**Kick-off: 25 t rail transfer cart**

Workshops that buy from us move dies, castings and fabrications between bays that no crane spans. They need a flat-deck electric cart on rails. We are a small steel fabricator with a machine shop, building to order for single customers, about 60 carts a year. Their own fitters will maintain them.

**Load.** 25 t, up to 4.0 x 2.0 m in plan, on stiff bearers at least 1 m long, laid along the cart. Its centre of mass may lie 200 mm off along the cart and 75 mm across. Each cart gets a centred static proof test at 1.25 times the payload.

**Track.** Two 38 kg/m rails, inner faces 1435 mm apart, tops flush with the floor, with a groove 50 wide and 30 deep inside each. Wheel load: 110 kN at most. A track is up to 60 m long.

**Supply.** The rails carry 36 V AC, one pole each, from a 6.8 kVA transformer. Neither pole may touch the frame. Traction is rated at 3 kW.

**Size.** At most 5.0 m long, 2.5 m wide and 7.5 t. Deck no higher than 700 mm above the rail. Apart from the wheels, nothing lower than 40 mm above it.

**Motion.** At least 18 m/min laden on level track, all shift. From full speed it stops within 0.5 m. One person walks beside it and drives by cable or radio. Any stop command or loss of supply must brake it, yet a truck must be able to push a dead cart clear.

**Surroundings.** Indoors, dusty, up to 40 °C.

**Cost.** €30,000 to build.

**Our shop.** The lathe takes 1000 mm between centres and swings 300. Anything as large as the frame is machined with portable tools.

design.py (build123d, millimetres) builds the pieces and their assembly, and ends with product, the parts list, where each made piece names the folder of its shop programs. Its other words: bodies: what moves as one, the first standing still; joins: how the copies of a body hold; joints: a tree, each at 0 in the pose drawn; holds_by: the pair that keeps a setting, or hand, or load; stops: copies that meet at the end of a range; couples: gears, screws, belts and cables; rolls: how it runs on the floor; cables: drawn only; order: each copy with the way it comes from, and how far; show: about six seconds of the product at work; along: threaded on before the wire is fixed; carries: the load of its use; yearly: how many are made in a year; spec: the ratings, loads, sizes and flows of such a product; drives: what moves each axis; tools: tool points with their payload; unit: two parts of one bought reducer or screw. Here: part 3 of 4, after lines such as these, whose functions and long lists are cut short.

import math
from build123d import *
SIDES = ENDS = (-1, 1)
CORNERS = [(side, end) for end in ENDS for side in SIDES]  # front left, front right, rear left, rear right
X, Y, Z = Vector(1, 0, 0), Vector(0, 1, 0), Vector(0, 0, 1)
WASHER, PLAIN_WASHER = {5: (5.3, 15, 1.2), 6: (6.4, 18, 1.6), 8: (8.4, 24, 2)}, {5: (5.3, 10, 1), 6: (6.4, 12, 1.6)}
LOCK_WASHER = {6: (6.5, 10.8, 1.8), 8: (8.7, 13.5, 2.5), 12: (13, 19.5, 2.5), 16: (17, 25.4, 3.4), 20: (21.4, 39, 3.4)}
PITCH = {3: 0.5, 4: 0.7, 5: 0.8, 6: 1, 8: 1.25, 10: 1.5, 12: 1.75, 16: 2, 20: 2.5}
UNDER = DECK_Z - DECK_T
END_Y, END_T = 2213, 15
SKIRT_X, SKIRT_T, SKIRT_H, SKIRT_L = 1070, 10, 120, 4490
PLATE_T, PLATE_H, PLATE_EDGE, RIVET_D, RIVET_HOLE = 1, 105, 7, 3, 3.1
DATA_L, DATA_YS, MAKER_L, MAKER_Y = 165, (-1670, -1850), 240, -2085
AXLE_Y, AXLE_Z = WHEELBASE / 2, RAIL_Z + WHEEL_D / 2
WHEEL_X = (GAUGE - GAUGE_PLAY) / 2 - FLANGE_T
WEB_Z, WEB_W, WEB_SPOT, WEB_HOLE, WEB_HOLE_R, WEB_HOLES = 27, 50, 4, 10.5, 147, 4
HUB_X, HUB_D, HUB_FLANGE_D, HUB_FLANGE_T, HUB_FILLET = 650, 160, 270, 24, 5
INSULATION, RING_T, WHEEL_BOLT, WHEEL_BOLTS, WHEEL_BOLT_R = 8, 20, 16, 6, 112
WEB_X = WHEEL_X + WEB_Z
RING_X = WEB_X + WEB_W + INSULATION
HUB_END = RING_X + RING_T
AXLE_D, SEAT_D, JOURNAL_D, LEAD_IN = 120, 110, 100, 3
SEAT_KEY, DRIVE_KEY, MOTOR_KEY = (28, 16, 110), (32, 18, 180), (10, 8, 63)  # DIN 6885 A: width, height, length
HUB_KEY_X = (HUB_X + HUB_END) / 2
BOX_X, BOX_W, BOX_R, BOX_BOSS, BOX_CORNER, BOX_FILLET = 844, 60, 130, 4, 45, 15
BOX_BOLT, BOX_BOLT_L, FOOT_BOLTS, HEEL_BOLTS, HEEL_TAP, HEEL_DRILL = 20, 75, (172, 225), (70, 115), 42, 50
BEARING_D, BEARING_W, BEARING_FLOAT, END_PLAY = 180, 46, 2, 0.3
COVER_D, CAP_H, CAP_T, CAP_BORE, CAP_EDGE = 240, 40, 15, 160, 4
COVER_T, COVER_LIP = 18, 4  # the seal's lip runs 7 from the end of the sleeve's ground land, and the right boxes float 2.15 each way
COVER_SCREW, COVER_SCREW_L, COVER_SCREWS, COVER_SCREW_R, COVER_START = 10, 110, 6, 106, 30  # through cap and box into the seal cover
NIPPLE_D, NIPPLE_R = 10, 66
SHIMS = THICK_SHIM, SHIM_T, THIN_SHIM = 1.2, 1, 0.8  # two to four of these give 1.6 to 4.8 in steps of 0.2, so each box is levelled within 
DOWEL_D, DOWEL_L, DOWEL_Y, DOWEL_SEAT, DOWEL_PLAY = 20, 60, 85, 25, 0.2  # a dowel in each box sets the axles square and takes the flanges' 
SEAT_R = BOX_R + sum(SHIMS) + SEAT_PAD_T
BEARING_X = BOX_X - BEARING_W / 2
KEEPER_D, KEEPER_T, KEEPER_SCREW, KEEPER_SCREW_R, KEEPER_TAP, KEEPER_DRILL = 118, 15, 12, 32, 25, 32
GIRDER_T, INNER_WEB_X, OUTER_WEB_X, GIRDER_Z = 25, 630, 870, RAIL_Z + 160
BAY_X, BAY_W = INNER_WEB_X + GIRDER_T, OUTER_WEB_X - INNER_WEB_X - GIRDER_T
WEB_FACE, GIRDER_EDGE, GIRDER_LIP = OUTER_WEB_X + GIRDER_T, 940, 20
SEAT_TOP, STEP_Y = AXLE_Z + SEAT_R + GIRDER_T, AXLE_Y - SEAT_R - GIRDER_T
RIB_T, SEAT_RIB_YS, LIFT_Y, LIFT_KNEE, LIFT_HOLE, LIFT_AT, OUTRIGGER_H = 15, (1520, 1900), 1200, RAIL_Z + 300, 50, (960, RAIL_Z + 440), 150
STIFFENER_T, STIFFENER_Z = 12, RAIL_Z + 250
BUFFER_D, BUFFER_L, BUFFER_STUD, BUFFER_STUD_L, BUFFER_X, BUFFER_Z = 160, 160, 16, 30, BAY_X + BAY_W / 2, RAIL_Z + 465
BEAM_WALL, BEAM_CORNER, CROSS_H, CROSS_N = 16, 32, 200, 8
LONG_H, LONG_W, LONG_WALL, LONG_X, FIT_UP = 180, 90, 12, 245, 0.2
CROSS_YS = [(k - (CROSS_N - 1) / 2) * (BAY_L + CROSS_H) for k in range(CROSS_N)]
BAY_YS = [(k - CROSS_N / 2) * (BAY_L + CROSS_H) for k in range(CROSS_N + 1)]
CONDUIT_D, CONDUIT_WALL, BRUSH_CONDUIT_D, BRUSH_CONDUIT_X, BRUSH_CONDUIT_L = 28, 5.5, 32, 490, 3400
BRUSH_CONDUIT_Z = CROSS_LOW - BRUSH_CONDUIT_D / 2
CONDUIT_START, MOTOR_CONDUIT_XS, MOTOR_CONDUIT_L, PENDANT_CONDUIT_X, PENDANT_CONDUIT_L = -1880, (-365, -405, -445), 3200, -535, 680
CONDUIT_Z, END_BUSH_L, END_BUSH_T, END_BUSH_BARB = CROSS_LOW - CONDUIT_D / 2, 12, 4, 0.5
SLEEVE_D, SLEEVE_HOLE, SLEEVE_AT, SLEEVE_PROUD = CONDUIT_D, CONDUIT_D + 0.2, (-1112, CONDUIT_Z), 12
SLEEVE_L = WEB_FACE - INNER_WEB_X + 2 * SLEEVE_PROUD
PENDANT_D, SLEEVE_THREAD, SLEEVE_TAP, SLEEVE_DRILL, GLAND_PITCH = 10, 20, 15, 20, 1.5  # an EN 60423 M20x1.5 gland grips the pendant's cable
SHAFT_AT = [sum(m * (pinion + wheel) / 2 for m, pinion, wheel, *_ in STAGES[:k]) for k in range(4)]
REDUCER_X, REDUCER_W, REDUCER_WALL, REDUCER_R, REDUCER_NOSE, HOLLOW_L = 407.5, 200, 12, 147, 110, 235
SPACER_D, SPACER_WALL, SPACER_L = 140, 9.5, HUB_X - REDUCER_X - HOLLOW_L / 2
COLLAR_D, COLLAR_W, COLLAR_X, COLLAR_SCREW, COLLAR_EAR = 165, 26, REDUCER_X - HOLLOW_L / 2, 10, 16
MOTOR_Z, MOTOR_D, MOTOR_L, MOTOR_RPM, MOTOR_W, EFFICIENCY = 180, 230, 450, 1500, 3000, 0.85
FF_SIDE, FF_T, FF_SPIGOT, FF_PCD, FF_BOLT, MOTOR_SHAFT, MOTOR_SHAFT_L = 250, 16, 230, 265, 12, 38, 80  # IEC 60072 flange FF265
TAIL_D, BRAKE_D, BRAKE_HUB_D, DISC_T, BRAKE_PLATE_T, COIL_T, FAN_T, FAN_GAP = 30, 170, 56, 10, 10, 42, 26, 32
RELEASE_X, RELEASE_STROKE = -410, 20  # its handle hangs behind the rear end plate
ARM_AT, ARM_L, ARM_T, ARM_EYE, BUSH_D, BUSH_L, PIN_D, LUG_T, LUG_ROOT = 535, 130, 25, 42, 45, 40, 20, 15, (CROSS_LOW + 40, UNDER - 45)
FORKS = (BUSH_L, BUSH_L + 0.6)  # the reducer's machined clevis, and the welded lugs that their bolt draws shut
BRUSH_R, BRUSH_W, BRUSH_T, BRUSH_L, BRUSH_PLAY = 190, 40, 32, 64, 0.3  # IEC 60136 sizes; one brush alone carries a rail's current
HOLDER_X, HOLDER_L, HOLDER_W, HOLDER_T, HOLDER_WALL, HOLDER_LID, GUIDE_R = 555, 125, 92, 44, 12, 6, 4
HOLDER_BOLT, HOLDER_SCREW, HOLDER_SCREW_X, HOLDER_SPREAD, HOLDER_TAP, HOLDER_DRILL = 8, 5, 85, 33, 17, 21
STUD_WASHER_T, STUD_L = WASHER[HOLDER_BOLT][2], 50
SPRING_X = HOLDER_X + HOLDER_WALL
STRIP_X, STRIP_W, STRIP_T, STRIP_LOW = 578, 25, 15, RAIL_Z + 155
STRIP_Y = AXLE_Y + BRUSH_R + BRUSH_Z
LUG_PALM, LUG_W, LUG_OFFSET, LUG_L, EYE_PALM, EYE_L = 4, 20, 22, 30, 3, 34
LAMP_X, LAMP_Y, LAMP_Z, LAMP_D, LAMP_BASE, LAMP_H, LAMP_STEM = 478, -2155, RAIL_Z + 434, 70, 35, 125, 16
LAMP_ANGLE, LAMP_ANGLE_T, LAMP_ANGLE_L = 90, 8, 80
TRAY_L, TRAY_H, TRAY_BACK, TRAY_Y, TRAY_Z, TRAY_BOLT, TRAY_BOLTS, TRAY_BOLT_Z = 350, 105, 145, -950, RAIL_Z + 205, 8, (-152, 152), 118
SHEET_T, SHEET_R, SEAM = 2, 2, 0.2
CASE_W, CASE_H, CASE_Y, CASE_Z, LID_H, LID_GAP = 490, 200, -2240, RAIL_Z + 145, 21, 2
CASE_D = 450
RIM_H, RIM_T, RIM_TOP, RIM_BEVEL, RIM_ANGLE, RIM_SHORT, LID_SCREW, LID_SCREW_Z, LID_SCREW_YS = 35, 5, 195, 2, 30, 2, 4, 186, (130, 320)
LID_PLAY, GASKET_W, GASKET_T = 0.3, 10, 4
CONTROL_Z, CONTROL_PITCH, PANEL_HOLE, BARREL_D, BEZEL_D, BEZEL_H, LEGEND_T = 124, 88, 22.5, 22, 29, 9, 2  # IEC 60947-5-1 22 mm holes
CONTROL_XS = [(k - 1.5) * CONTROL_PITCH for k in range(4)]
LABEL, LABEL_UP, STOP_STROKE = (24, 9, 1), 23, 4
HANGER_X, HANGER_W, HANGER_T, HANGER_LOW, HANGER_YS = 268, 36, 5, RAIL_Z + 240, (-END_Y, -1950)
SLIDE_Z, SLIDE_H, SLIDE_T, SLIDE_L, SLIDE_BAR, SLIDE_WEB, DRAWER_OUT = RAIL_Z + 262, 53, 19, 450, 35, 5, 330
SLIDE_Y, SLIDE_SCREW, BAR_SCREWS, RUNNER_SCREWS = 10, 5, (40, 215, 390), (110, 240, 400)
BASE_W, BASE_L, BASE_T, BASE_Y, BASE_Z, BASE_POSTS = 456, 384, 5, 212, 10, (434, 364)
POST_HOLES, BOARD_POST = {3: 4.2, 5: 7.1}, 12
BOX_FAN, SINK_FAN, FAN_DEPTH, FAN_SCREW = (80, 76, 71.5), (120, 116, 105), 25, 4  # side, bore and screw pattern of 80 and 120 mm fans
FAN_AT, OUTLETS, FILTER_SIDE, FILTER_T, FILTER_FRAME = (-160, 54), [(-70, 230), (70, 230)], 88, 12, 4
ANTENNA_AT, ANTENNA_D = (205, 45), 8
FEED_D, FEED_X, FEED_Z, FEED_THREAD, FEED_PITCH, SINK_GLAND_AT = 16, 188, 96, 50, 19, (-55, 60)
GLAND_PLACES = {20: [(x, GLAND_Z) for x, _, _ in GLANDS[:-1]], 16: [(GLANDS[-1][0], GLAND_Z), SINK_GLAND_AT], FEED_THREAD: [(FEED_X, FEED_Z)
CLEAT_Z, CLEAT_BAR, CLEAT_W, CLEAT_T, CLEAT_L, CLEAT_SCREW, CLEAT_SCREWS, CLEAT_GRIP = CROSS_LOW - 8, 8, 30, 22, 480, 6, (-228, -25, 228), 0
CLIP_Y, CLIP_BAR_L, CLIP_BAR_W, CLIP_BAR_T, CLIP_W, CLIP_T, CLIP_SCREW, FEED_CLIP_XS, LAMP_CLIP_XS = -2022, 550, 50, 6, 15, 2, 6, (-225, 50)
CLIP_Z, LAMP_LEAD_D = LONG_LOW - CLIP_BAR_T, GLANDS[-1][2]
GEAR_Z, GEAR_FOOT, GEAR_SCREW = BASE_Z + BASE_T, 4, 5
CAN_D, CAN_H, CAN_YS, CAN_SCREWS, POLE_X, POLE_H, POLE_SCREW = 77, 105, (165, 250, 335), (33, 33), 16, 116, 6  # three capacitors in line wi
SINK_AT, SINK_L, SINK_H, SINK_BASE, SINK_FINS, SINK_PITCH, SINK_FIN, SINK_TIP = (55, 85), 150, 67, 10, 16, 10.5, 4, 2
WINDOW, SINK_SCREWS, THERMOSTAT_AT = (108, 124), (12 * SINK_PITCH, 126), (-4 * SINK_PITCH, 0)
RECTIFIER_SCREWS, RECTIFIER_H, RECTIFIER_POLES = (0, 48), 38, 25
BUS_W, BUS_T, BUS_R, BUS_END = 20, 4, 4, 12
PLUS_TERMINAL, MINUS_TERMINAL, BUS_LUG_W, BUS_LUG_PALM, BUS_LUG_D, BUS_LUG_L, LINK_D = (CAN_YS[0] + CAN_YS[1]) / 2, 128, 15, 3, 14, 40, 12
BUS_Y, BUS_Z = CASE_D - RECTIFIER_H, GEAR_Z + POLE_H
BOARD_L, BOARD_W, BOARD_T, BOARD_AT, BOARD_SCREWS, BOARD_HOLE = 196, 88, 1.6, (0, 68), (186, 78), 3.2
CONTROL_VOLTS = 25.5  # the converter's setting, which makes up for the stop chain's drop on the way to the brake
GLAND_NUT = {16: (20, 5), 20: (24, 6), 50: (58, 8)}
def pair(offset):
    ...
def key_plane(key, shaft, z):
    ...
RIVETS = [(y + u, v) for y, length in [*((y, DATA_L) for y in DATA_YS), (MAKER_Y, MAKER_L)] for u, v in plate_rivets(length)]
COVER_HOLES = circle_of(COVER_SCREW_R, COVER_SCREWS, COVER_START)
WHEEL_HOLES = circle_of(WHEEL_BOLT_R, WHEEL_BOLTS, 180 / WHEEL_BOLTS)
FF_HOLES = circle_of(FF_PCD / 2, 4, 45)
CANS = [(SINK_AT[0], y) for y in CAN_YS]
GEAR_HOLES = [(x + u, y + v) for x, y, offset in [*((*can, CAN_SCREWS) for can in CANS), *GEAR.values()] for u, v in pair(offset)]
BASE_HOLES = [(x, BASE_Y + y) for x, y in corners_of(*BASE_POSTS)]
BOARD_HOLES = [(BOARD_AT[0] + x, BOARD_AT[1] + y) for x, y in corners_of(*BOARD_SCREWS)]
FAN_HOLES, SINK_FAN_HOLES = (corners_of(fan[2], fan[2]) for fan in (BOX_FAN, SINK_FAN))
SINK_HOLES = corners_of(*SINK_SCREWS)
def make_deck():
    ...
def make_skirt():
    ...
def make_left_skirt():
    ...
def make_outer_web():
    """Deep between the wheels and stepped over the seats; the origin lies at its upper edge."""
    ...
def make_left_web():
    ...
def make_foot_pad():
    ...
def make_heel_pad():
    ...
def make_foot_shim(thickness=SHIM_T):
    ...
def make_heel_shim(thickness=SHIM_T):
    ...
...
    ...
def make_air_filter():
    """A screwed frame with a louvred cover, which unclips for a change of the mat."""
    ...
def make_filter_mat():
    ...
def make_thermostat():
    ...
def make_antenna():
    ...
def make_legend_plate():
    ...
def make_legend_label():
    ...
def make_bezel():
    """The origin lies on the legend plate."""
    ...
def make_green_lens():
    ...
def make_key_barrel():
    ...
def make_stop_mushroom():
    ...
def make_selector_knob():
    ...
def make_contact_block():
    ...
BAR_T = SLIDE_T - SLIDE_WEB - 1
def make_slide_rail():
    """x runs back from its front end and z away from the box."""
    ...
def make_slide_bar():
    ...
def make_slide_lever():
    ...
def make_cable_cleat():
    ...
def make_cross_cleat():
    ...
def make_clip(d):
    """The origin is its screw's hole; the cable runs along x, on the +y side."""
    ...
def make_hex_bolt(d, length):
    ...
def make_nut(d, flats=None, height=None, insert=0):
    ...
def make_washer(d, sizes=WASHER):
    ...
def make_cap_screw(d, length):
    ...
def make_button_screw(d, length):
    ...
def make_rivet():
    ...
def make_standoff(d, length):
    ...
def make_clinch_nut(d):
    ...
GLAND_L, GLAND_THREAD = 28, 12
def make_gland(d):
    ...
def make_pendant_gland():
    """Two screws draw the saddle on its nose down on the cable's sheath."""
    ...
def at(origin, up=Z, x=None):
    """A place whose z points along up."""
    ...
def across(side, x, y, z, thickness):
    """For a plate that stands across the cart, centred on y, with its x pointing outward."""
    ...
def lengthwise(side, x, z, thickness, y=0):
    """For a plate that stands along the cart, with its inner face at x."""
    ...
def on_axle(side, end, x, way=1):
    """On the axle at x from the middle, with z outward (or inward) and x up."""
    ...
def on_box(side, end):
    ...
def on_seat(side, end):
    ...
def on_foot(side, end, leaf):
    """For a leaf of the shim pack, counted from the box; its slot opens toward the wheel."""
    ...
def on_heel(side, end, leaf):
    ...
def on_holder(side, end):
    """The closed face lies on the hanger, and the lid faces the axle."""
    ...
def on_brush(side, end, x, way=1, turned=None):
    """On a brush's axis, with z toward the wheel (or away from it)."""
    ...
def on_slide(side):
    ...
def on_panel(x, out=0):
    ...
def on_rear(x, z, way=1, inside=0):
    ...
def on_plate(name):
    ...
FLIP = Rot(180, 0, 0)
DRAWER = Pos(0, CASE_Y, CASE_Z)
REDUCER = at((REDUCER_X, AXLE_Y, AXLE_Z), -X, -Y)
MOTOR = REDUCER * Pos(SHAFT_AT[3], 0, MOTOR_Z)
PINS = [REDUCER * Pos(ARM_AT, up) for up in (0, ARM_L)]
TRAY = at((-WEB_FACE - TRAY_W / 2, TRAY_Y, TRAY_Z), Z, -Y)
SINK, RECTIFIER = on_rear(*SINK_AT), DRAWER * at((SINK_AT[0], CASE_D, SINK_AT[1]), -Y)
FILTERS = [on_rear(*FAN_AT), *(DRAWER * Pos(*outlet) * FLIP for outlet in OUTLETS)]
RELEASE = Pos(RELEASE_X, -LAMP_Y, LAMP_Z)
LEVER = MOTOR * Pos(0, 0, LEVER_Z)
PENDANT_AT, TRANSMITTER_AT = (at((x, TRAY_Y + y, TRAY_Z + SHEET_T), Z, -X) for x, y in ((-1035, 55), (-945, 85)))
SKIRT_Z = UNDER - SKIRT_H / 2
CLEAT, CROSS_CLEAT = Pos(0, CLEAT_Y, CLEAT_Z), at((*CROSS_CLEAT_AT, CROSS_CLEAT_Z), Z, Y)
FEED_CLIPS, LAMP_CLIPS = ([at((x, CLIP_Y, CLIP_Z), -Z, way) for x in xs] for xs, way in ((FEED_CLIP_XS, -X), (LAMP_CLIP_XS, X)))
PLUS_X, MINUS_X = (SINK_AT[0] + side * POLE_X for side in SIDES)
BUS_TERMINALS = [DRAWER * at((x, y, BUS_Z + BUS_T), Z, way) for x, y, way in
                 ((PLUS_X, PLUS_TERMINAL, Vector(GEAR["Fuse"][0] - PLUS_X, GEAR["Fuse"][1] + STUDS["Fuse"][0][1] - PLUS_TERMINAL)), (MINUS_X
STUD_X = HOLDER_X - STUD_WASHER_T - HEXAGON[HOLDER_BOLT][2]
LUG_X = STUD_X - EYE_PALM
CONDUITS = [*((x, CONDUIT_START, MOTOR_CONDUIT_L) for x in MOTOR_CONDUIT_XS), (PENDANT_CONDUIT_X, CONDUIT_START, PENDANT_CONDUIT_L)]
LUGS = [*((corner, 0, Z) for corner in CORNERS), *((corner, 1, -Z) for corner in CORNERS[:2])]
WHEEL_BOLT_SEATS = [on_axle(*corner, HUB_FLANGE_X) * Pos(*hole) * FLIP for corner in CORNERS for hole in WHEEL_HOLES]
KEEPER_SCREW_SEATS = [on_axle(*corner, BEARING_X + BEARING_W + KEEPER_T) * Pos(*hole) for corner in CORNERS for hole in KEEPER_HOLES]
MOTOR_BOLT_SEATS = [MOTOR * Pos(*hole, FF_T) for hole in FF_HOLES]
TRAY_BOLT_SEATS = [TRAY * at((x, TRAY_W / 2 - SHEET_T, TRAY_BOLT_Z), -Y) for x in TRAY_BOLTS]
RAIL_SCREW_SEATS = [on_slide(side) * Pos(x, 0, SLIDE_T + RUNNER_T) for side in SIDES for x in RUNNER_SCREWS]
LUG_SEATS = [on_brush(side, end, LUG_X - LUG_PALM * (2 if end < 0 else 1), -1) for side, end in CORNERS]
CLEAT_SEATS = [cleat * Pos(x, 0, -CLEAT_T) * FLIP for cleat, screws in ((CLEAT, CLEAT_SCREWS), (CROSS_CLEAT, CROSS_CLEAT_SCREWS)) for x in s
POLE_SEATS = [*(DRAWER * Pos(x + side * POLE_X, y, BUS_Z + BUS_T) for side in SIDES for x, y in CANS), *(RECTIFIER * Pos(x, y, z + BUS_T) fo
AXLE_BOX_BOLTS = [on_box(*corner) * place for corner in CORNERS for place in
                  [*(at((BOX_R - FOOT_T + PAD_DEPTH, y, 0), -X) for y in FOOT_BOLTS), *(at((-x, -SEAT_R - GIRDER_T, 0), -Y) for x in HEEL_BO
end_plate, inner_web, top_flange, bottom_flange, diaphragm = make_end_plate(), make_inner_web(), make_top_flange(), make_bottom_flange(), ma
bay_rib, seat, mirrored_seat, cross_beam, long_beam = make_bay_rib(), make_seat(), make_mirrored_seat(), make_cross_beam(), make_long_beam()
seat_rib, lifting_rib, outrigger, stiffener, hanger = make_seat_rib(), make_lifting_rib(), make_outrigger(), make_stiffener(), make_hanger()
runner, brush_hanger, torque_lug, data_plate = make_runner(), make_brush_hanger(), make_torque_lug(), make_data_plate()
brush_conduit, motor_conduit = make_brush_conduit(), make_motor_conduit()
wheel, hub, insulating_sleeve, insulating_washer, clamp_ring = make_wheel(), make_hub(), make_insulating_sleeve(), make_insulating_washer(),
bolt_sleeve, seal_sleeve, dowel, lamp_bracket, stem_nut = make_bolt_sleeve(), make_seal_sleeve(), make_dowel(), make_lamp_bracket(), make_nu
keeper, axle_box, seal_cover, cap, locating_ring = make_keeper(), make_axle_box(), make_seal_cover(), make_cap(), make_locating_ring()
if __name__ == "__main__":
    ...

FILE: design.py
    bearing_outer, bearing_inner, lip_seal, grease_nipple, seat_key = make_bearing_outer(), make_bearing_inner(), make_lip_seal(), make_grease_nipple(), make_key(SEAT_KEY)
    rubber_bush, brush_holder, brush_lid, brush, brush_spring = make_rubber_bush(), make_brush_holder(), make_brush_lid(), make_brush(), make_brush_spring()
    cable_lug, side_rim, end_rim, legend_plate, legend_label = make_cable_lug(), make_side_rim(), make_end_rim(), make_legend_plate(), make_legend_label()
    bezel, contact_block, slide_rail, slide_bar, slide_lever = make_bezel(), make_contact_block(), make_slide_rail(), make_slide_bar(), make_slide_lever()
    wheel_bolt, keeper_screw, cap_screw = make_hex_bolt(WHEEL_BOLT, 110), make_hex_bolt(KEEPER_SCREW, 35), make_hex_bolt(COVER_SCREW, COVER_SCREW_L)
    box_bolt, box_washer, motor_bolt, pin_bolt, pin_nut = make_hex_bolt(BOX_BOLT, BOX_BOLT_L), make_washer(BOX_BOLT, LOCK_WASHER), make_hex_bolt(FF_BOLT, 40), make_hex_bolt(PIN_D, 100), make_nut(PIN_D, insert=6)
    holder_bolt, holder_nut, holder_screw = make_hex_bolt(HOLDER_BOLT, 75), make_nut(HOLDER_BOLT, insert=2.4), make_cap_screw(HOLDER_SCREW, 20)
    stud, stud_nut, tray_bolt, rivet = make_hex_bolt(HOLDER_BOLT, STUD_L), make_nut(HOLDER_BOLT), make_hex_bolt(TRAY_BOLT, 20), make_rivet()
    slide_screw, lid_screw, gear_screw, plate_screw = make_button_screw(SLIDE_SCREW, 8), make_button_screw(LID_SCREW, 8), make_cap_screw(GEAR_SCREW, 10), make_cap_screw(5, 12)
    board_screw, fan_screw, cleat_screw = make_cap_screw(3, 6), make_button_screw(FAN_SCREW, 16), make_cap_screw(CLEAT_SCREW, 30)
    stud_washer, lid_washer, cleat_washer = make_washer(HOLDER_BOLT), make_washer(HOLDER_SCREW), make_washer(CLEAT_SCREW)
    wheel_washer, keeper_washer, motor_washer, lug_washer = (make_washer(d, LOCK_WASHER) for d in (WHEEL_BOLT, KEEPER_SCREW, FF_BOLT, HOLDER_BOLT))
    rail_screw, rail_washer, rectifier_screw = make_button_screw(SLIDE_SCREW, 10), make_washer(SLIDE_SCREW, PLAIN_WASHER), make_cap_screw(GEAR_SCREW, 12)
    foot_pad, heel_pad, pigtail_eye, buffer = make_foot_pad(), make_heel_pad(), make_pigtail_eye(), make_buffer()
    thick_foot_shim, foot_shim, thin_foot_shim = (make_foot_shim(thickness) for thickness in SHIMS)
    thick_heel_shim, heel_shim, thin_heel_shim = (make_heel_shim(thickness) for thickness in SHIMS)
    feed_clip, lamp_clip, clip_screw = make_clip(FEED_D), make_clip(LAMP_LEAD_D), make_cap_screw(CLIP_SCREW, 8)
    bus_nut, bus_lug, bus_lug_washer, bus_lug_screw = make_clinch_nut(POLE_SCREW), make_bus_lug(), make_washer(POLE_SCREW, LOCK_WASHER), make_cap_screw(POLE_SCREW, 16)
    brush_conduit_bush, conduit_bush = make_end_bush(BRUSH_CONDUIT_D), make_end_bush(CONDUIT_D)
    capacitor, pole_screw, pole_washer = make_capacitor(), make_cap_screw(POLE_SCREW, 12), make_washer(POLE_SCREW, PLAIN_WASHER)
    air_filter, filter_mat, filter_screw, filter_nut, sink_fan_screw = make_air_filter(), make_filter_mat(), make_button_screw(FAN_SCREW, 10), make_clinch_nut(FAN_SCREW), make_cap_screw(FAN_SCREW, 90)
    plate_post, board_post = make_standoff(5, BASE_Z), make_standoff(3, BOARD_POST)
    large_gland, small_gland, large_gland_nut, small_gland_nut = make_gland(20), make_gland(16), make_nut(20, *GLAND_NUT[20]), make_nut(16, *GLAND_NUT[16])

    assembly = Compound(children=[
        at((0, 0, UNDER), Z, Y) * make_deck(),  # Deck-1
        *[across(1, 0, end * (END_Y + END_T / 2), UNDER, END_T) * end_plate for end in ENDS],  # End plate
        lengthwise(-1, SKIRT_X, SKIRT_Z, SKIRT_T) * make_left_skirt(),  # Left skirt-1
        lengthwise(1, SKIRT_X, SKIRT_Z, SKIRT_T) * make_skirt(),  # Skirt-1
        lengthwise(-1, OUTER_WEB_X, UNDER, GIRDER_T) * make_left_web(),  # Left web-1
        lengthwise(1, OUTER_WEB_X, UNDER, GIRDER_T) * make_outer_web(),  # Outer web-1
        *[lengthwise(side, INNER_WEB_X, UNDER, GIRDER_T) * inner_web for side in SIDES],  # Inner web
        *[at((side * (BAY_X + BAY_W / 2), 0, UNDER - GIRDER_T), Z, Y) * top_flange for side in SIDES],  # Top flange
        *[at((side * INNER_WEB_X, 0, GIRDER_Z), Z, -side * Y) * bottom_flange for side in SIDES],  # Bottom flange
        *[across(side, BAY_X, y, UNDER - GIRDER_T, RIB_T) * diaphragm for side in SIDES for y in CROSS_YS[1:-1]],  # Diaphragm
        *[across(side, BAY_X, end * AXLE_Y, UNDER - GIRDER_T, RIB_T) * bay_rib for side, end in CORNERS],  # Bay rib
        *[on_seat(side, end) * seat for side, end in CORNERS if side != end],  # Seat
        *[on_seat(side, end) * mirrored_seat for side, end in CORNERS if side == end],  # Mirrored seat
        *[on_seat(*corner) * at((0, 0, SEAT_R), -Z) * foot_pad for corner in CORNERS],  # Foot pad
        *[on_seat(*corner) * at((-SEAT_R, 0, 0), X, -Z) * heel_pad for corner in CORNERS],  # Heel pad
        *[at((0, y, UNDER - CROSS_H / 2), X) * cross_beam for y in CROSS_YS],  # Cross beam
        *[at((side * LONG_X, y, UNDER - LONG_H / 2), side * Y, Z) * long_beam for side in SIDES for y in BAY_YS],  # Long beam
        *[across(side, WEB_FACE, end * y, UNDER, RIB_T) * seat_rib for side, end in CORNERS for y in SEAT_RIB_YS],  # Seat rib
        *[across(side, WEB_FACE, end * LIFT_Y, UNDER, GIRDER_T) * lifting_rib for side, end in CORNERS],  # Lifting rib
        *[across(side, WEB_FACE, y, UNDER, RIB_T) * outrigger for side in SIDES for y in CROSS_YS[2:-2]],  # Outrigger
        *[at((side * (WEB_FACE + GIRDER_EDGE) / 2, end * (STEP_Y + LIFT_Y + GIRDER_T / 2) / 2, STIFFENER_Z), Z, Y) * stiffener for side, end in CORNERS],  # Stiffener
        *[at((side * HANGER_X, y, HANGER_LOW), Z, X if side > 0 else Y) * hanger for side in SIDES for y in HANGER_YS],  # Hanger
        *[on_slide(side) * Pos(0, 0, SLIDE_T) * runner for side in SIDES],  # Runner
        CLEAT * make_cleat_bar(),  # Cleat bar-1
        CROSS_CLEAT * make_cross_cleat_bar(),  # Cross cleat bar-1
        Pos(0, CLIP_Y, CLIP_Z) * make_clip_bar(),  # Clip bar-1
        *[at((side * STRIP_X, end * STRIP_Y, AXLE_Z), end * Y, Z) * brush_hanger for side, end in CORNERS],  # Brush hanger
        at((LAMP_X, -END_Y, LAMP_Z), X, Y) * lamp_bracket,  # Lamp bracket-1
        at((RELEASE_X, END_Y, LAMP_Z), -X, -Y) * lamp_bracket,  # Release bracket-1
        *[PINS[1] * Pos(0, 0, z) * torque_lug for z in (-FORKS[1] / 2 - LUG_T, FORKS[1] / 2)],  # Torque lug
        *[at((side * BRUSH_CONDUIT_X, -BRUSH_CONDUIT_L / 2, BRUSH_CONDUIT_Z), Y) * brush_conduit for side in SIDES],  # Brush conduit
        *[at((x, CONDUIT_START, CONDUIT_Z), Y) * motor_conduit for x in MOTOR_CONDUIT_XS],  # Motor conduit
        at((PENDANT_CONDUIT_X, CONDUIT_START, CONDUIT_Z), Y) * make_pendant_conduit(),  # Pendant conduit-1
        at((SLEEVE_PROUD - INNER_WEB_X, *SLEEVE_AT), -X) * make_cable_sleeve(),  # Cable sleeve-1
        *[at((x, y + length * (end > 0), CONDUIT_Z), end * Y) * conduit_bush for end in ENDS for x, y, length in CONDUITS],  # Conduit bush
        *[at((side * BRUSH_CONDUIT_X, end * BRUSH_CONDUIT_L / 2, BRUSH_CONDUIT_Z), end * Y) * brush_conduit_bush for side, end in CORNERS],  # Brush conduit bush
        at((SLEEVE_PROUD - INNER_WEB_X, *SLEEVE_AT), X) * make_end_bush(SLEEVE_D),  # Sleeve bush-1
        at((-WEB_FACE - SLEEVE_PROUD, *SLEEVE_AT), -X, -Y) * make_pendant_gland(),  # Pendant gland-1
        *[lengthwise(-1, SKIRT_X + SKIRT_T, SKIRT_Z, PLATE_T, y) * data_plate for y in DATA_YS],  # Data plate
        lengthwise(-1, SKIRT_X + SKIRT_T, SKIRT_Z, PLATE_T, MAKER_Y) * make_maker_plate(),  # Maker plate-1
        *[at((-SKIRT_X - SKIRT_T - PLATE_T, y, SKIRT_Z + z), -X) * rivet for y, z in RIVETS],  # Rivet
        TRAY * make_pendant_holder(),  # Pendant holder-1
        *[place * stud_washer for place in TRAY_BOLT_SEATS],  # Pendant holder washer
        *[place * Pos(0, 0, WASHER[TRAY_BOLT][2]) * tray_bolt for place in TRAY_BOLT_SEATS],  # Pendant holder bolt
        PENDANT_AT * make_pendant(),  # Pendant-1
        TRANSMITTER_AT * make_transmitter(),  # Radio transmitter-1
        Pos(LAMP_X, LAMP_Y, LAMP_Z) * make_lamp_base(),  # Lamp base-1
        Pos(LAMP_X, LAMP_Y, LAMP_Z - LAMP_BASE) * make_lamp_lens(),  # Lamp lens-1
        Pos(LAMP_X, LAMP_Y, LAMP_Z + LAMP_ANGLE_T) * stem_nut,  # Lamp nut-1
        RELEASE * make_release_sleeve(),  # Release sleeve-1
        RELEASE * make_release_handle(),  # Release handle-1
        RELEASE * Pos(0, 0, LAMP_ANGLE_T) * stem_nut,  # Release nut-1
        *[at((side * BUFFER_X, end * (END_Y + END_T), BUFFER_Z), end * Y) * buffer for side, end in CORNERS],  # Buffer

        on_axle(1, -1, 0) * make_axle(),  # Axle-1
        on_axle(1, 1, 0) * make_drive_axle(),  # Drive axle-1
        *[on_axle(*corner, 0) * key_plane(SEAT_KEY, SEAT_D, HUB_KEY_X).location * seat_key for corner in CORNERS],  # Axle key
        *[on_axle(*corner, HUB_X) * hub for corner in CORNERS],  # Hub
        *[on_axle(*corner, WHEEL_X) * wheel for corner in CORNERS],  # Wheel
        *[on_axle(*corner, WEB_X + 0.2) * insulating_sleeve for corner in CORNERS],  # Insulating sleeve
        *[on_axle(*corner, x) * insulating_washer for corner in CORNERS for x in (WEB_X - INSULATION, WEB_X + WEB_W)],  # Insulating washer
        *[on_axle(*corner, WEB_X - INSULATION) * Pos(*hole) * bolt_sleeve for corner in CORNERS for hole in WHEEL_HOLES],  # Bolt sleeve
        *[on_axle(*corner, RING_X) * clamp_ring for corner in CORNERS],  # Clamp ring
        *[place * wheel_washer for place in WHEEL_BOLT_SEATS],  # Wheel bolt washer
        *[place * Pos(0, 0, LOCK_WASHER[WHEEL_BOLT][2]) * wheel_bolt for place in WHEEL_BOLT_SEATS],  # Wheel bolt
        *[on_axle(*corner, HUB_END) * seal_sleeve for corner in CORNERS],  # Seal sleeve
        *[on_axle(*corner, BEARING_X) * bearing_inner for corner in CORNERS],  # Bearing inner ring
        *[on_axle(*corner, BEARING_X) * bearing_outer for corner in CORNERS],  # Bearing outer ring
        *[on_axle(*corner, BEARING_X + BEARING_W) * keeper for corner in CORNERS],  # Axle end plate
        *[place * keeper_washer for place in KEEPER_SCREW_SEATS],  # End plate washer
        *[place * Pos(0, 0, LOCK_WASHER[KEEPER_SCREW][2]) * keeper_screw for place in KEEPER_SCREW_SEATS],  # End plate screw
        *[on_box(*corner) * axle_box for corner in CORNERS],  # Axle box
        *[on_axle(-1, end, x) * locating_ring for end in ENDS for x in (BEARING_X - BEARING_FLOAT, BEARING_X + BEARING_W)],  # Locating ring
        *[on_axle(*corner, BOX_X - BOX_W / 2, -1) * seal_cover for corner in CORNERS],  # Seal cover
        *[on_axle(*corner, BOX_X - BOX_W / 2 - COVER_T + COVER_LIP) * lip_seal for corner in CORNERS],  # Lip seal
        *[on_axle(*corner, BOX_X + BOX_W / 2) * cap for corner in CORNERS],  # Axle box cap
        *[on_axle(*corner, BOX_X + BOX_W / 2 + CAP_H) * Pos(*hole) * cap_screw for corner in CORNERS for hole in COVER_HOLES],  # Cap screw
        *[on_axle(*corner, BOX_X + BOX_W / 2 + CAP_H) * Pos(-NIPPLE_R, 0) * grease_nipple for corner in CORNERS],  # Grease nipple
        *[on_box(*corner) * at((BOX_R - DOWEL_SEAT, DOWEL_Y, 0), X) * dowel for corner in CORNERS],  # Axle box dowel
        *[on_foot(*corner, 0) * thick_foot_shim for corner in CORNERS],  # Thick foot shim
        *[on_foot(*corner, 1) * foot_shim for corner in CORNERS],  # Foot shim
        *[on_foot(*corner, 2) * thin_foot_shim for corner in CORNERS],  # Thin foot shim
        *[on_heel(*corner, 0) * thick_heel_shim for corner in CORNERS],  # Thick heel shim
        *[on_heel(*corner, 1) * heel_shim for corner in CORNERS],  # Heel shim
        *[on_heel(*corner, 2) * thin_heel_shim for corner in CORNERS],  # Thin heel shim
        *[place * box_washer for place in AXLE_BOX_BOLTS],  # Axle box washer
        *[place * Pos(0, 0, LOCK_WASHER[BOX_BOLT][2]) * box_bolt for place in AXLE_BOX_BOLTS],  # Axle box bolt

        on_axle(1, 1, HUB_X - SPACER_L) * make_reducer_spacer(),  # Reducer spacer-1

        on_axle(1, 1, COLLAR_X, -1) * make_reducer_collar(),  # Reducer collar-1
        on_axle(1, 1, COLLAR_X, -1) * COLLAR_SEAT.location * make_cap_screw(COLLAR_SCREW, 35),  # Reducer collar screw-1
        on_axle(1, 1, 0) * key_plane(DRIVE_KEY, AXLE_D, REDUCER_X).location * make_key(DRIVE_KEY),  # Reducer key-1
        REDUCER * make_reducer_case(),  # Reducer case-1
        REDUCER * Rot(0, 0, 90) * make_reducer_output(),  # Reducer output shaft-1
        REDUCER * Pos(SHAFT_AT[1], 0) * make_lay_shaft(1),  # Reducer slow shaft-1
        REDUCER * Pos(SHAFT_AT[2], 0) * make_lay_shaft(2),  # Reducer fast shaft-1
        REDUCER * Pos(SHAFT_AT[3], 0) * make_reducer_input(),  # Reducer input shaft-1
        MOTOR * make_motor_stator(),  # Motor stator-1
        MOTOR * make_motor_rotor(),  # Motor rotor-1
        MOTOR * key_plane(MOTOR_KEY, MOTOR_SHAFT, -MOTOR_SHAFT_L / 2).location * make_key(MOTOR_KEY),  # Motor key-1
        MOTOR * Pos(0, 0, MOTOR_L + 1) * make_brake_hub(),  # Brake hub-1
        MOTOR * Pos(0, 0, MOTOR_L + 0.1) * make_brake_disc(),  # Brake disc-1
        MOTOR * Pos(0, 0, MOTOR_L + DISC_T) * make_brake_plate(),  # Brake pressure plate-1
        MOTOR * Pos(0, 0, MOTOR_L) * make_brake_coil(),  # Brake coil-1
        LEVER * make_brake_lever(),  # Brake lever-1
        MOTOR * Pos(0, 0, FAN_Z) * make_motor_fan(),  # Motor fan-1
        MOTOR * Pos(0, 0, MOTOR_L - 4) * make_fan_cowl(),  # Fan cowl-1
        *[place * motor_washer for place in MOTOR_BOLT_SEATS],  # Motor washer
        *[place * Pos(0, 0, LOCK_WASHER[FF_BOLT][2]) * motor_bolt for place in MOTOR_BOLT_SEATS],  # Motor bolt
        PINS[0] * Pos(0, ARM_L / 2, -ARM_T / 2) * Rot(0, 0, 90) * make_torque_arm(),  # Torque arm-1
        *[pin * rubber_bush for pin in PINS],  # Torque arm bush
        *[pin * Pos(0, 0, -fork / 2 - LUG_T) * FLIP * pin_bolt for pin, fork in zip(PINS, FORKS)],  # Torque arm bolt
        *[pin * Pos(0, 0, fork / 2 + LUG_T) * pin_nut for pin, fork in zip(PINS, FORKS)],  # Torque arm nut

        *[on_holder(*corner) * brush_holder for corner in CORNERS],  # Brush holder
        *[on_holder(*corner) * Pos(0, 0, HOLDER_T) * brush_lid for corner in CORNERS],  # Brush lid
        *[on_holder(*corner) * Pos(*hole, HOLDER_T + HOLDER_LID) * lid_washer for corner in CORNERS for hole in HOLDER_SCREWS],  # Brush lid washer
        *[on_holder(*corner) * Pos(*hole, HOLDER_T + HOLDER_LID + WASHER[HOLDER_SCREW][2]) * holder_screw for corner in CORNERS for hole in HOLDER_SCREWS],  # Brush lid screw
        *[on_holder(*corner) * Pos(*hole, -STRIP_T) * FLIP * holder_bolt for corner in CORNERS for hole in HOLDER_BOLTS],  # Brush holder bolt
        *[on_holder(*corner) * Pos(*hole, HOLDER_T) * stud_washer for corner in CORNERS for hole in HOLDER_BOLTS],  # Brush holder washer
        *[on_holder(*corner) * Pos(*hole, HOLDER_T + STUD_WASHER_T) * holder_nut for corner in CORNERS for hole in HOLDER_BOLTS],  # Brush holder nut
        *[on_brush(*corner, WHEEL_X - BRUSH_L) * brush for corner in CORNERS],  # Carbon brush
        *[on_brush(*corner, SPRING_X) * brush_spring for corner in CORNERS],  # Brush spring
        *[on_brush(*corner, SPRING_X + STUD_WASHER_T) * stud for corner in CORNERS],  # Terminal stud
        *[on_brush(*corner, x, -1) * stud_washer for corner in CORNERS for x in (SPRING_X + STUD_WASHER_T, HOLDER_X)],  # Terminal washer
        *[on_brush(*corner, HOLDER_X - STUD_WASHER_T, -1) * stud_nut for corner in CORNERS],  # Terminal nut
        *[place * lug_washer for place in LUG_SEATS],  # Lug washer
        *[place * Pos(0, 0, LOCK_WASHER[HOLDER_BOLT][2]) * stud_nut for place in LUG_SEATS],  # Lug nut
        *[on_brush(side, end, STUD_X, -1, -end * Y) * pigtail_eye for side, end in CORNERS],  # Pigtail eye
        *[on_brush(*corner, LUG_X - layer * LUG_PALM, -1, way) * cable_lug for corner, layer, way in LUGS],  # Cable lug

        DRAWER * Pos(0, CASE_D / 2) * make_control_box(),  # Control box-1
        DRAWER * Pos(0, CASE_D / 2, CASE_H) * Rot(0, 180, 0) * make_lid(),  # Control box lid-1
        DRAWER * Pos(0, CASE_D / 2, CASE_H - SHEET_T) * make_lid_gasket(),  # Lid gasket-1
        DRAWER * at((RIM_T - INSIDE_W / 2, CASE_D / 2, RIM_TOP), -X, -Y) * side_rim,  # Side rim-1
        DRAWER * at((INSIDE_W / 2 - RIM_T, CASE_D / 2, RIM_TOP), X, Y) * side_rim,  # Side rim-2
        *[DRAWER * at((0, CASE_D / 2 + end * (INSIDE_D / 2 - RIM_T), RIM_TOP), end * Y, -end * X) * end_rim for end in ENDS],  # End rim
        *[DRAWER * at((side * (CASE_W / 2 + LID_PLAY), y, LID_SCREW_Z), side * X) * lid_screw for side in SIDES for y in LID_SCREW_YS],  # Lid screw
        *[on_slide(side) * slide_rail for side in SIDES],  # Slide rail
        *[on_slide(side) * slide_bar for side in SIDES],  # Slide bar
        *[on_slide(side) * slide_lever for side in SIDES],  # Slide lock lever
        *[on_slide(side) * Pos(x, 0, -SHEET_T) * FLIP * slide_screw for side in SIDES for x in BAR_SCREWS],  # Slide bar screw
        *[place * rail_washer for place in RAIL_SCREW_SEATS],  # Slide rail washer
        *[place * Pos(0, 0, PLAIN_WASHER[SLIDE_SCREW][2]) * rail_screw for place in RAIL_SCREW_SEATS],  # Slide rail screw
        *[on_panel(x) * legend_plate for x in CONTROL_XS],  # Legend plate
        *[on_panel(x, LEGEND_T) * Pos(0, LABEL_UP) * legend_label for x in CONTROL_XS],  # Legend label
        on_panel(CONTROL_XS[0], LEGEND_T) * bezel,  # Pilot lamp bezel-1
        on_panel(CONTROL_XS[0], LEGEND_T) * make_green_lens(),  # Pilot lamp lens-1
        on_panel(CONTROL_XS[1], LEGEND_T) * bezel,  # Key switch bezel-1
        on_panel(CONTROL_XS[1], LEGEND_T) * make_key_barrel(),  # Key switch barrel-1
        on_panel(CONTROL_XS[2], LEGEND_T) * bezel,  # Stop button bezel-1
        on_panel(CONTROL_XS[2], LEGEND_T) * make_stop_mushroom(),  # Stop button mushroom-1
        on_panel(CONTROL_XS[3], LEGEND_T) * bezel,  # Selector bezel-1
        on_panel(CONTROL_XS[3], LEGEND_T) * make_selector_knob(),  # Selector knob-1
        on_panel(CONTROL_XS[0], -SHEET_T) * FLIP * contact_block,  # Pilot lamp block-1
        on_panel(CONTROL_XS[1], -SHEET_T) * FLIP * contact_block,  # Key switch block-1
        on_panel(CONTROL_XS[2], -SHEET_T) * FLIP * contact_block,  # Stop button block-1
        on_panel(CONTROL_XS[3], -SHEET_T) * FLIP * contact_block,  # Selector block-1
        *[DRAWER * Pos(*hole) * plate_post for hole in BASE_HOLES],  # Plate standoff
        DRAWER * Pos(0, 0, BASE_Z) * make_mounting_plate(),  # Mounting plate-1
        *[DRAWER * Pos(*hole, GEAR_Z) * plate_screw for hole in BASE_HOLES],  # Mounting plate screw
        on_plate("Breaker") * make_breaker(),  # Breaker-1
        SINK * make_heat_sink(),  # Heat sink-1
        *[RECTIFIER * Pos(*hole, SHEET_T) * gear_screw for hole in SINK_HOLES],  # Heat sink screw
        SINK * Pos(0, 0, SINK_H + FAN_DEPTH) * FLIP * make_fan(*SINK_FAN),  # Heat sink fan-1
        *[SINK * Pos(*hole, SINK_H + FAN_DEPTH) * sink_fan_screw for hole in SINK_FAN_HOLES],  # Heat sink fan screw
        SINK * Pos(*THERMOSTAT_AT) * FLIP * make_thermostat(),  # Thermostat-1
        RECTIFIER * make_rectifier(),  # Rectifier-1
        *[DRAWER * Pos(*can, GEAR_Z) * capacitor for can in CANS],  # Capacitor
        DRAWER * Pos(PLUS_X, BUS_Y, BUS_Z) * make_bus_bar(),  # Bus bar-1
        DRAWER * Pos(MINUS_X, BUS_Y, BUS_Z) * make_minus_bus_bar(),  # Minus bus bar-1
        *[place * Pos(0, 0, -BUS_T) * FLIP * bus_nut for place in BUS_TERMINALS],  # Bus bar nut
        *[place * bus_lug for place in BUS_TERMINALS],  # Bus lug
        *[place * Pos(0, 0, BUS_LUG_PALM) * bus_lug_washer for place in BUS_TERMINALS],  # Bus lug washer
        *[place * Pos(0, 0, BUS_LUG_PALM + LOCK_WASHER[POLE_SCREW][2]) * bus_lug_screw for place in BUS_TERMINALS],  # Bus lug screw
        *[place * pole_washer for place in POLE_SEATS],  # Bus bar washer
        *[place * Pos(0, 0, PLAIN_WASHER[POLE_SCREW][2]) * pole_screw for place in POLE_SEATS],  # Bus bar screw
        on_plate("Fuse") * make_fuse(),  # Fuse-1
        on_plate("Main contactor") * make_main_contactor(),  # Main contactor-1
        on_plate("Reversing contactor") * make_reversing_contactor(),  # Reversing contactor-1
        on_plate("Chopper") * make_chopper(),  # Chopper-1
        on_plate("Converter") * make_converter(),  # Converter-1
        on_plate("Radio receiver") * make_radio_receiver(),  # Radio receiver-1
        on_plate("Precharge resistor") * make_precharge_resistor(),  # Precharge resistor-1
        on_plate("Inrush timer") * make_inrush_timer(),  # Inrush timer-1
        on_plate("Bypass contactor") * make_bypass_contactor(),  # Bypass contactor-1
        on_plate("Inrush resistor") * make_inrush_resistor(),  # Inrush resistor-1
        *[DRAWER * Pos(*hole, GEAR_Z + GEAR_FOOT) * gear_screw for hole in GEAR_HOLES],  # Switchgear screw
        *[RECTIFIER * Pos(*hole, GEAR_FOOT) * rectifier_screw for hole in pair(RECTIFIER_SCREWS)],  # Rectifier screw
        *[DRAWER * Pos(*hole, BASE_Z) * board_post for hole in BOARD_HOLES],  # Board standoff
        DRAWER * Pos(*BOARD_AT, BASE_Z + BOARD_POST) * make_relay_board(),  # Relay board-1
        *[DRAWER * Pos(*hole, BASE_Z + BOARD_POST + BOARD_T) * board_screw for hole in BOARD_HOLES],  # Board screw
        on_rear(*FAN_AT, -1, SHEET_T + FAN_DEPTH) * FLIP * make_fan(*BOX_FAN),  # Box fan-1
        *[place * air_filter for place in FILTERS],  # Air filter
        *[place * Pos(0, 0, FILTER_FRAME) * filter_mat for place in FILTERS],  # Filter mat
        *[FILTERS[0] * Pos(*hole, FILTER_FRAME) * fan_screw for hole in FAN_HOLES],  # Box fan screw
        *[place * Pos(*hole, FILTER_FRAME) * filter_screw for place in FILTERS[1:] for hole in FAN_HOLES],  # Filter screw
        *[place * Pos(*hole, -SHEET_T) * FLIP * filter_nut for place in FILTERS[1:] for hole in FAN_HOLES],  # Filter nut
        on_rear(*ANTENNA_AT) * make_antenna(),  # Antenna-1
        on_rear(*ANTENNA_AT, -1, SHEET_T) * stud_nut,  # Antenna nut-1
        *[on_rear(*place) * large_gland for place in GLAND_PLACES[20]],  # Large gland
        *[on_rear(*place, -1, SHEET_T) * large_gland_nut for place in GLAND_PLACES[20]],  # Large gland nut
        *[on_rear(*place) * small_gland for place in GLAND_PLACES[16]],  # Small gland
        *[on_rear(*place, -1, SHEET_T) * small_gland_nut for place in GLAND_PLACES[16]],  # Small gland nut
        on_rear(FEED_X, FEED_Z) * make_gland(FEED_THREAD),  # Supply gland-1
        on_rear(FEED_X, FEED_Z, -1, SHEET_T) * make_nut(FEED_THREAD, *GLAND_NUT[FEED_THREAD]),  # Supply gland nut-1
        CLEAT * make_cable_cleat(),  # Cable cleat-1
        CROSS_CLEAT * make_cross_cleat(),  # Cross cleat-1
        *[place * cleat_washer for place in CLEAT_SEATS],  # Cable cleat washer
        *[place * Pos(0, 0, WASHER[CLEAT_SCREW][2]) * cleat_screw for place in CLEAT_SEATS],  # Cable cleat screw
        *[place * feed_clip for place in FEED_CLIPS],  # Feed clip
        *[place * lamp_clip for place in LAMP_CLIPS],  # Lamp lead clip
        *[place * Pos(0, 0, CLIP_T) * clip_screw for place in FEED_CLIPS + LAMP_CLIPS],  # Clip screw
    ])


# ---------------------------------------------------------------- product

YELLOW, BLACK, GREY = "#eba11c paint", "#26262a paint", "#aeaca2 paint"
S235, C45, LAMINATE, DC01 = "mild steel S235", "steel C45", "phenolic laminate", "steel DC01"
REDUCER_UNIT = "shaft-mounted three-stage helical gearbox reducer 93.4:1, 3000 N m, 120 hollow shaft, FF265 input"
MOTOR_UNIT = "permanent-magnet DC brake motor 36 V 3 kW 1500 rpm, FF265, with 140 C thermostat, and spring-applied 32 N m brake 24 V 40 W with switched hand release"
RELEASE_UNIT = "pull cable with twist-lock T-handle, 20 stroke, M16x1.5 bulkhead sleeve"
FILTER_UNIT = "louvred fan filter IP54 for 80 mm fans, with mat"
BEARING_UNIT = "spherical roller bearing 22220 E, 100 x 180 x 46"
SLIDE_UNIT = "locking three-quarter extension drawer slide 53 x 19 x 450, 100 kg"
LAMP_UNIT = "flashing LED warning lamp with 100 dB sounder, 24 V 7 W"
LEGEND_UNIT = "legend plate for 22 mm controls"


def made(material, finish, *names, **more):
    return {name: {"folder": name.lower().replace(" ", "_"), "material": material, "finish": finish, **more} for name in names}


def bought(name, finish, material, grams, *threads):
    return {"bought": name, "finish": finish, "material": material, "grams": grams, **({"threads": list(threads)} if threads else {})}


def thread(male, d, start, stop, pitch=None):
    return {"male": male, "d": d, "pitch": pitch or PITCH[d], "from": list(start), "to": list(stop)}


def pole_threads(name):
    return [thread(False, POLE_SCREW, (x, y, z), (x, y, z - POLE_TAP)) for x, y, z in POLES[name]]


def some(name, *numbers):
    return [f"{name}-{n}" for n in numbers]


def every(name, count):
    return some(name, *range(1, count + 1))


def share(name, k, count):
    """The k-th set of count copies, counted from 1."""
    return some(name, *range((k - 1) * count + 1, k * count + 1))


def joined(how, first, second):
    return [[a, b, how] for a in first for b in second]


def put(copies, way=None, travel=0):
    return {"put": [copies] if isinstance(copies, str) else copies, **({"from": list(way), "travel": travel} if way is not None else {})}


def group(name, *steps):
    return {"group": name, "steps": list(steps)}


def control(kind, name, head, finish, material):
    """The bezel and the head of a 22 mm panel control, and its block with the terminals, which screws on from behind."""
    return {f"{kind} bezel": bought(name, "black plastic", "PA6", 15, thread(True, BARREL_D, (0, 0, 0), (0, 0, -16), 1)), f"{kind} {head}": bought(name, finish, material, 12),
            f"{kind} block": bought(name, "dark grey plastic", "PA6 V0", 35, thread(False, BARREL_D, (0, 0, 0), (0, 0, 14), 1))}


FOOT_SHIMS, HEEL_SHIMS = (["Thick foot shim", "Foot shim", "Thin foot shim"], ["Thick heel shim", "Heel shim", "Thin heel shim"])
PIECES = {
    **made(S235, YELLOW, "Deck", "End plate", "Left skirt", "Skirt", "Left web", "Outer web", "Inner web", "Top flange", "Bottom flange", "Diaphragm", "Bay rib", "Seat", "Mirrored seat",
           "Cross beam", "Long beam", "Seat rib", "Lifting rib", "Outrigger", "Stiffener", "Hanger", "Runner", "Cleat bar", "Brush hanger", "Lamp bracket", "Torque lug",
           "Motor conduit", "Pendant conduit", "Cross cleat bar", "Clip bar", "Foot pad", "Heel pad"),
    **made(S235, YELLOW, "Cable sleeve", threads=[thread(False, SLEEVE_THREAD, (0, 0, SLEEVE_L), (0, 0, SLEEVE_L - SLEEVE_TAP), GLAND_PITCH)]),
    **made(S235, YELLOW, "Release bracket", folder="lamp_bracket"),
    **made("stainless steel 304", YELLOW, "Brush conduit"),
    **made("aluminium 5052-H32", "aluminium", "Data plate", "Maker plate"),
    **made(DC01, "#2f7fd0 paint", "Pendant holder"),
    **made(C45, BLACK, "Drive axle", "Axle"),
    **made(C45, "steel", "Seal sleeve"),
    **made("alloy steel 42CrMo4", "#3a3836 paint", "Wheel"),
    **made("cast steel", BLACK, "Axle box"),
    **made("cast steel", "#7a2a20 paint", "Hub"),
    **made("cast iron", BLACK, "Axle box cap"),
    **made(S235, "#7a2a20 paint", "Clamp ring"),
    **made(S235, BLACK, "Seal cover", "Reducer spacer", "Torque arm"),
    **made(S235, "blackened steel", "Axle end plate", "Locating ring", *FOOT_SHIMS, *HEEL_SHIMS),
    **made(LAMINATE, "#6b4423 plastic", "Insulating sleeve", "Insulating washer", "Bolt sleeve", "Brush holder", "Brush lid", "Cable cleat", "Cross cleat"),
    **made("stainless steel 304", "stainless steel", "Brush spring"),
    **made(DC01, GREY, "Control box", "Control box lid"),
    **made(S235, GREY, "Side rim", "End rim"),
    **made("copper", "tin", "Bus bar", "Minus bus bar"),
    **made(S235, "zinc steel", "Mounting plate"),
    **made("aluminium 6063-T6", "aluminium", "Heat sink"),
    **made("FR4", "green", "Relay board"),
    **{name: {"bought": standard} for name, standard in {
        "Rivet": "RIVET 3x11", "Pendant holder bolt": "ISO4017 M8x20", "Lamp nut": "ISO4035 M16x1.5", "Wheel bolt": "ISO4017 M16x110", "End plate screw": "ISO4017 M12x35",
        "Release nut": "ISO4035 M16x1.5", "Reducer collar screw": "ISO4762 M10x35", "Cap screw": "ISO4017 M10x110", "Axle box dowel": "ISO2338 20x60", "Axle box bolt": "ISO4017 M20x75", "Motor bolt": "ISO4017 M12x40",
        "Torque arm bolt": "ISO4017 M20x100", "Torque arm nut": "ISO7040 M20", "Brush lid screw": "ISO4762 M5x20", "Brush holder bolt": "ISO4017 M8x75", "Brush holder nut": "ISO7040 M8",
        "Lid screw": "ISO7380 M4x8", "Slide bar screw": "ISO7380 M5x8", "Slide rail screw": "ISO7380 M5x10", "Slide rail washer": "ISO7089 M5",
        "Plate standoff": "STANDOFF M5x10", "Mounting plate screw": "ISO4762 M5x12", "Switchgear screw": "ISO4762 M5x10", "Rectifier screw": "ISO4762 M5x12",
        "Board standoff": "STANDOFF M3x12", "Board screw": "ISO4762 M3x6", "Box fan screw": "ISO7380 M4x16", "Antenna nut": "ISO4032 M8", "Cable cleat screw": "ISO4762 M6x30",
        "Heat sink screw": "ISO4762 M5x10", "Heat sink fan screw": "ISO4762 M4x90", "Bus bar screw": "ISO4762 M6x12", "Bus bar washer": "ISO7089 M6", "Filter screw": "ISO7380 M4x10", "Filter nut": "CLINCH M4",
        "Bus bar nut": "CLINCH M6", "Bus lug screw": "ISO4762 M6x16", "Clip screw": "ISO4762 M6x8"}.items()},
    **{name: {"bought": standard, "material": "brass C360", "finish": "brass"} for name, standard in {"Terminal stud": "ISO4017 M8x50", "Terminal nut": "ISO4032 M8", "Lug nut": "ISO4032 M8"}.items()},
    **{f"{use} washer": bought(f"wedge-lock washer pair M{d}", "zinc steel", "alloy steel 42CrMo4", grams) for use, d, grams in
       (("Wheel bolt", WHEEL_BOLT, 7), ("End plate", KEEPER_SCREW, 3), ("Axle box", BOX_BOLT, 21), ("Motor", FF_BOLT, 3), ("Lug", HOLDER_BOLT, 1.5), ("Bus lug", POLE_SCREW, 0.7))},
    "Pendant": bought("pendant station 24 V with start, forward, reverse, speed knob, mushroom stop with two opening contacts, and cable clamp", "yellow plastic", "ABS", 450),
    "Radio transmitter": bought("radio remote transmitter with start, forward, reverse, speed knob and mushroom stop, two AA cells", "orange plastic", "PA6-GF30", 220),
    "Lamp base": bought(LAMP_UNIT, "black plastic", "ABS", 120, thread(True, LAMP_STEM, (0, 0, 0), (0, 0, 24), 1.5)),
    "Lamp lens": bought(LAMP_UNIT, "#c8201c plastic", "PC", 60),
    "Buffer": bought(f"cellular polyurethane buffer {BUFFER_D} x {BUFFER_L} with M{BUFFER_STUD} stud, 2.3 kJ at 96 squeeze", "black rubber", "foam", 2500, thread(True, BUFFER_STUD, (0, 0, 0), (0, 0, -BUFFER_STUD_L))),
    "Axle key": bought("parallel key DIN 6885 A 28 x 16 x 110", "steel", C45, 365),
    "Reducer key": bought("parallel key DIN 6885 A 32 x 18 x 180", "steel", C45, 780),
    "Reducer collar": bought("clamping shaft collar 120 x 165 x 26", "blackened steel", C45, 2000, thread(False, COLLAR_SCREW, *((COLLAR_SEAT.origin.X, y, COLLAR_W / 2) for y in (-1, -30)))),
    "Bearing inner ring": bought(BEARING_UNIT, "steel", "bearing steel 100Cr6", 3200),
    "Bearing outer ring": bought(BEARING_UNIT, "steel", "bearing steel 100Cr6", 1700),
    "Lip seal": bought("rotary shaft lip seal 120 x 150 x 12", "black rubber", "rubber NBR", 95),

    "Grease nipple": bought("grease nipple DIN 71412 A M10x1", "brass", "brass C360", 8, thread(True, NIPPLE_D, (0, 0, 0), (0, 0, -8), 1)),
    "Reducer case": bought(REDUCER_UNIT, "#46525c paint", "cast iron", 95000, *[thread(False, FF_BOLT, (SHAFT_AT[3] + x, y, MOTOR_Z), (SHAFT_AT[3] + x, y, MOTOR_Z - FF_T - 4)) for x, y in FF_HOLES]),
    "Reducer output shaft": bought(REDUCER_UNIT, "steel", "case-hardening steel 16MnCr5", 33000),
    "Reducer slow shaft": bought(REDUCER_UNIT, "steel", "case-hardening steel 16MnCr5", 10000),
    "Reducer fast shaft": bought(REDUCER_UNIT, "steel", "case-hardening steel 16MnCr5", 5200),
    "Reducer input shaft": bought(REDUCER_UNIT, "steel", "case-hardening steel 16MnCr5", 1500),
    "Motor stator": bought(MOTOR_UNIT, "#46525c paint", "cast iron", 68000),
    "Motor rotor": bought(MOTOR_UNIT, "copper", C45, 36000),
    "Motor key": bought(MOTOR_UNIT, "steel", C45, 38),
    "Brake hub": bought(MOTOR_UNIT, "blackened steel", C45, 240),
    "Brake disc": bought(MOTOR_UNIT, "#4a3a30 plastic", "bakelite", 250),
    "Brake pressure plate": bought(MOTOR_UNIT, "steel", S235, 1480),
    "Brake coil": bought(MOTOR_UNIT, "brass", S235, 5800),
    "Brake lever": bought(MOTOR_UNIT, "zinc steel", S235, 360),
    "Release sleeve": bought(RELEASE_UNIT, "zinc steel", S235, 170, thread(True, LAMP_STEM, (0, 0, 0), (0, 0, 24), 1.5)),
    "Release handle": bought(RELEASE_UNIT, "#c8201c plastic", "PA6", 50),
    "Motor fan": bought(MOTOR_UNIT, "black plastic", "PP", 180),
    "Fan cowl": bought(MOTOR_UNIT, "#46525c paint", DC01, 1600),
    "Torque arm bush": bought("steel-sleeved bonded bush 20 x 45 x 40", "blackened steel", S235, 190),
    "Carbon brush": bought("copper-graphite brush 40 x 32 x 64, 200 A, with 50 mm2 side pigtail", "#3c3430 plastic", "graphite", 420),
    "Pigtail eye": bought("crimp ring terminal 50 mm2 M8", "copper", "copper", 20),
    **{f"{use} washer": bought(f"large washer ISO 7093 M{d}", "zinc steel", S235, grams) for use, d, grams in
       (("Terminal", HOLDER_BOLT, 6.2), ("Brush holder", HOLDER_BOLT, 6.2), ("Pendant holder", TRAY_BOLT, 6.2), ("Brush lid", HOLDER_SCREW, 1.5), ("Cable cleat", CLEAT_SCREW, 2.8))},
    **{f"{use} bush": bought(f"barbed rubber grommet for {d - 2 * CONDUIT_WALL:.0f} mm bore", "black rubber", "rubber EPDM", 2) for use, d in (("Conduit", CONDUIT_D), ("Brush conduit", BRUSH_CONDUIT_D), ("Sleeve", SLEEVE_D))},
    "Cable lug": bought("right-angle crimp lug 70 mm2 M8 with heat-shrink sleeve", "black plastic", "copper", 45),
    "Bus lug": bought("crimp lug 35 mm2 M6 with heat-shrink sleeve", "tin", "copper", 18),
    **{name: bought(f"rubber-lined P-clip DIN 3016, {d} x {CLIP_W}, M6", "zinc steel", DC01, grams) for name, d, grams in (("Feed clip", FEED_D, 12), ("Lamp lead clip", LAMP_LEAD_D, 7))},
    "Pendant gland": bought("brass cable gland M20x1.5 with strain-relief saddle, for 8 to 12 mm cable", "nickel", "brass C360", 55, thread(True, SLEEVE_THREAD, (0, 0, 0), (0, 0, -GLAND_THREAD), GLAND_PITCH)),
    "Slide rail": bought(SLIDE_UNIT, "zinc steel", DC01, 900, *[thread(False, SLIDE_SCREW, (x, 0, SLIDE_T), (x, 0, BAR_T + 0.1)) for x in RUNNER_SCREWS]),
    "Slide bar": bought(SLIDE_UNIT, "zinc steel", DC01, 700, *[thread(False, SLIDE_SCREW, (x, 0, 0), (x, 0, 8)) for x in BAR_SCREWS]),
    "Slide lock lever": bought(SLIDE_UNIT, "#2f62a8 plastic", "PA6", 6),
    "Legend plate": bought(LEGEND_UNIT, "black plastic", "ABS", 2),
    "Legend label": bought(LEGEND_UNIT, "white plastic", "ABS", 1),
    **control("Pilot lamp", "22 mm green LED pilot lamp 24 V 0.5 W", "lens", "#1f9a5c plastic", "PC"),
    **control("Key switch", "22 mm key switch, two positions, one closing contact 24 V 6 A", "barrel", "chrome", "zinc"),
    **control("Stop button", "22 mm latching emergency stop switch, twist to release, one opening contact 24 V 6 A", "mushroom", "#d02028 plastic", "PA6"),
    **control("Selector", "22 mm selector switch, three positions, three closing contacts 24 V 6 A", "knob", "black plastic", "PA6"),
    "Breaker": bought("two-pole moulded-case circuit breaker 200 A at 55 C", "light grey plastic", "bakelite", 1400),
    "Rectifier": bought("single-phase bridge rectifier module MDQ400, 400 A, 5000 A surge", "black plastic", "PBT-GF30 V0", 600, *pole_threads("Rectifier")),
    "Capacitor": bought("screw-terminal electrolytic capacitor 100000 uF 63 V, 57 A ripple, with foot clamp", "#1c3f8f plastic", "aluminium 1050-H14", 720, *pole_threads("Capacitor")),
    "Thermostat": bought("stud thermostat M4, opens at 95 C, 24 V 6 A", "brass", "brass C360", 8, thread(True, FAN_SCREW, (0, 0, 0), (0, 0, -6))),
    "Fuse": bought("ANL fuse 150 A 80 V on its base", "black plastic", "bakelite", 170),
    "Main contactor": bought("DC contactor 200 A with opening mirror contact, coil 24 V 12 W", "dark grey plastic", "bakelite", 700),
    "Bypass contactor": bought("sealed single-pole contactor 250 A AC or DC with 6 A closing auxiliary contact, coil 24 V 6 W", "dark grey plastic", "PBT-GF30 V0", 400),
    "Inrush timer": bought("fused on-delay timer relay 12-240 V AC or DC, 1 to 10 s, contact 24 V 6 A", "light grey plastic", "PA6 V0", 80),
    "Inrush resistor": bought("aluminium-housed wirewound resistor 0.47 ohm 100 W, 1000 J pulse, with thermal fuse", "aluminium", "aluminium 6063-T6", 120),
    "Precharge resistor": bought("aluminium-housed wirewound resistor 33 ohm 100 W", "aluminium", "aluminium 6063-T6", 115),
    "Reversing contactor": bought("DC reversing contactor 200 A, all poles open at rest, with opening mirror contacts, two interlocked coils 24 V 12 W", "dark grey plastic", "bakelite", 1300),
    "Chopper": bought("programmable DC motor speed controller 24-60 V, 275 A peak, with ramp, output voltage limit, timed current limit, 6 A contact that opens on a fault, isolated 24 V enable and 0-5 V speed input",
                      "black paint", "aluminium A380", 1900),
    "Converter": bought(f"fused isolated DC-DC converter 18-75 V to 24 V 6 A, with adjustable output, set to {CONTROL_VOLTS} V", "aluminium", "aluminium A380", 300),
    "Radio receiver": bought("radio remote receiver 24 V 3 W with monitored 6 A stop relays, start and direction relays, and isolated 0-5 V speed output", "orange plastic", "ABS V0", 320),
    "Box fan": bought("fan 80 x 80 x 25 with guard, 24 V 3 W", "black plastic", "PBT-GF30", 85, *[thread(False, FAN_SCREW, (x, y, 0), (x, y, FAN_DEPTH)) for x, y in FAN_HOLES]),
    "Heat sink fan": bought("sealed IP68 fan 120 x 120 x 25 with guard, 24 V 7 W, 200 m3/h", "black plastic", "PBT-GF30", 220),
    "Air filter": bought(FILTER_UNIT, "light grey plastic", "ABS V0", 40),
    "Filter mat": bought(FILTER_UNIT, "white plastic", "felt", 2),
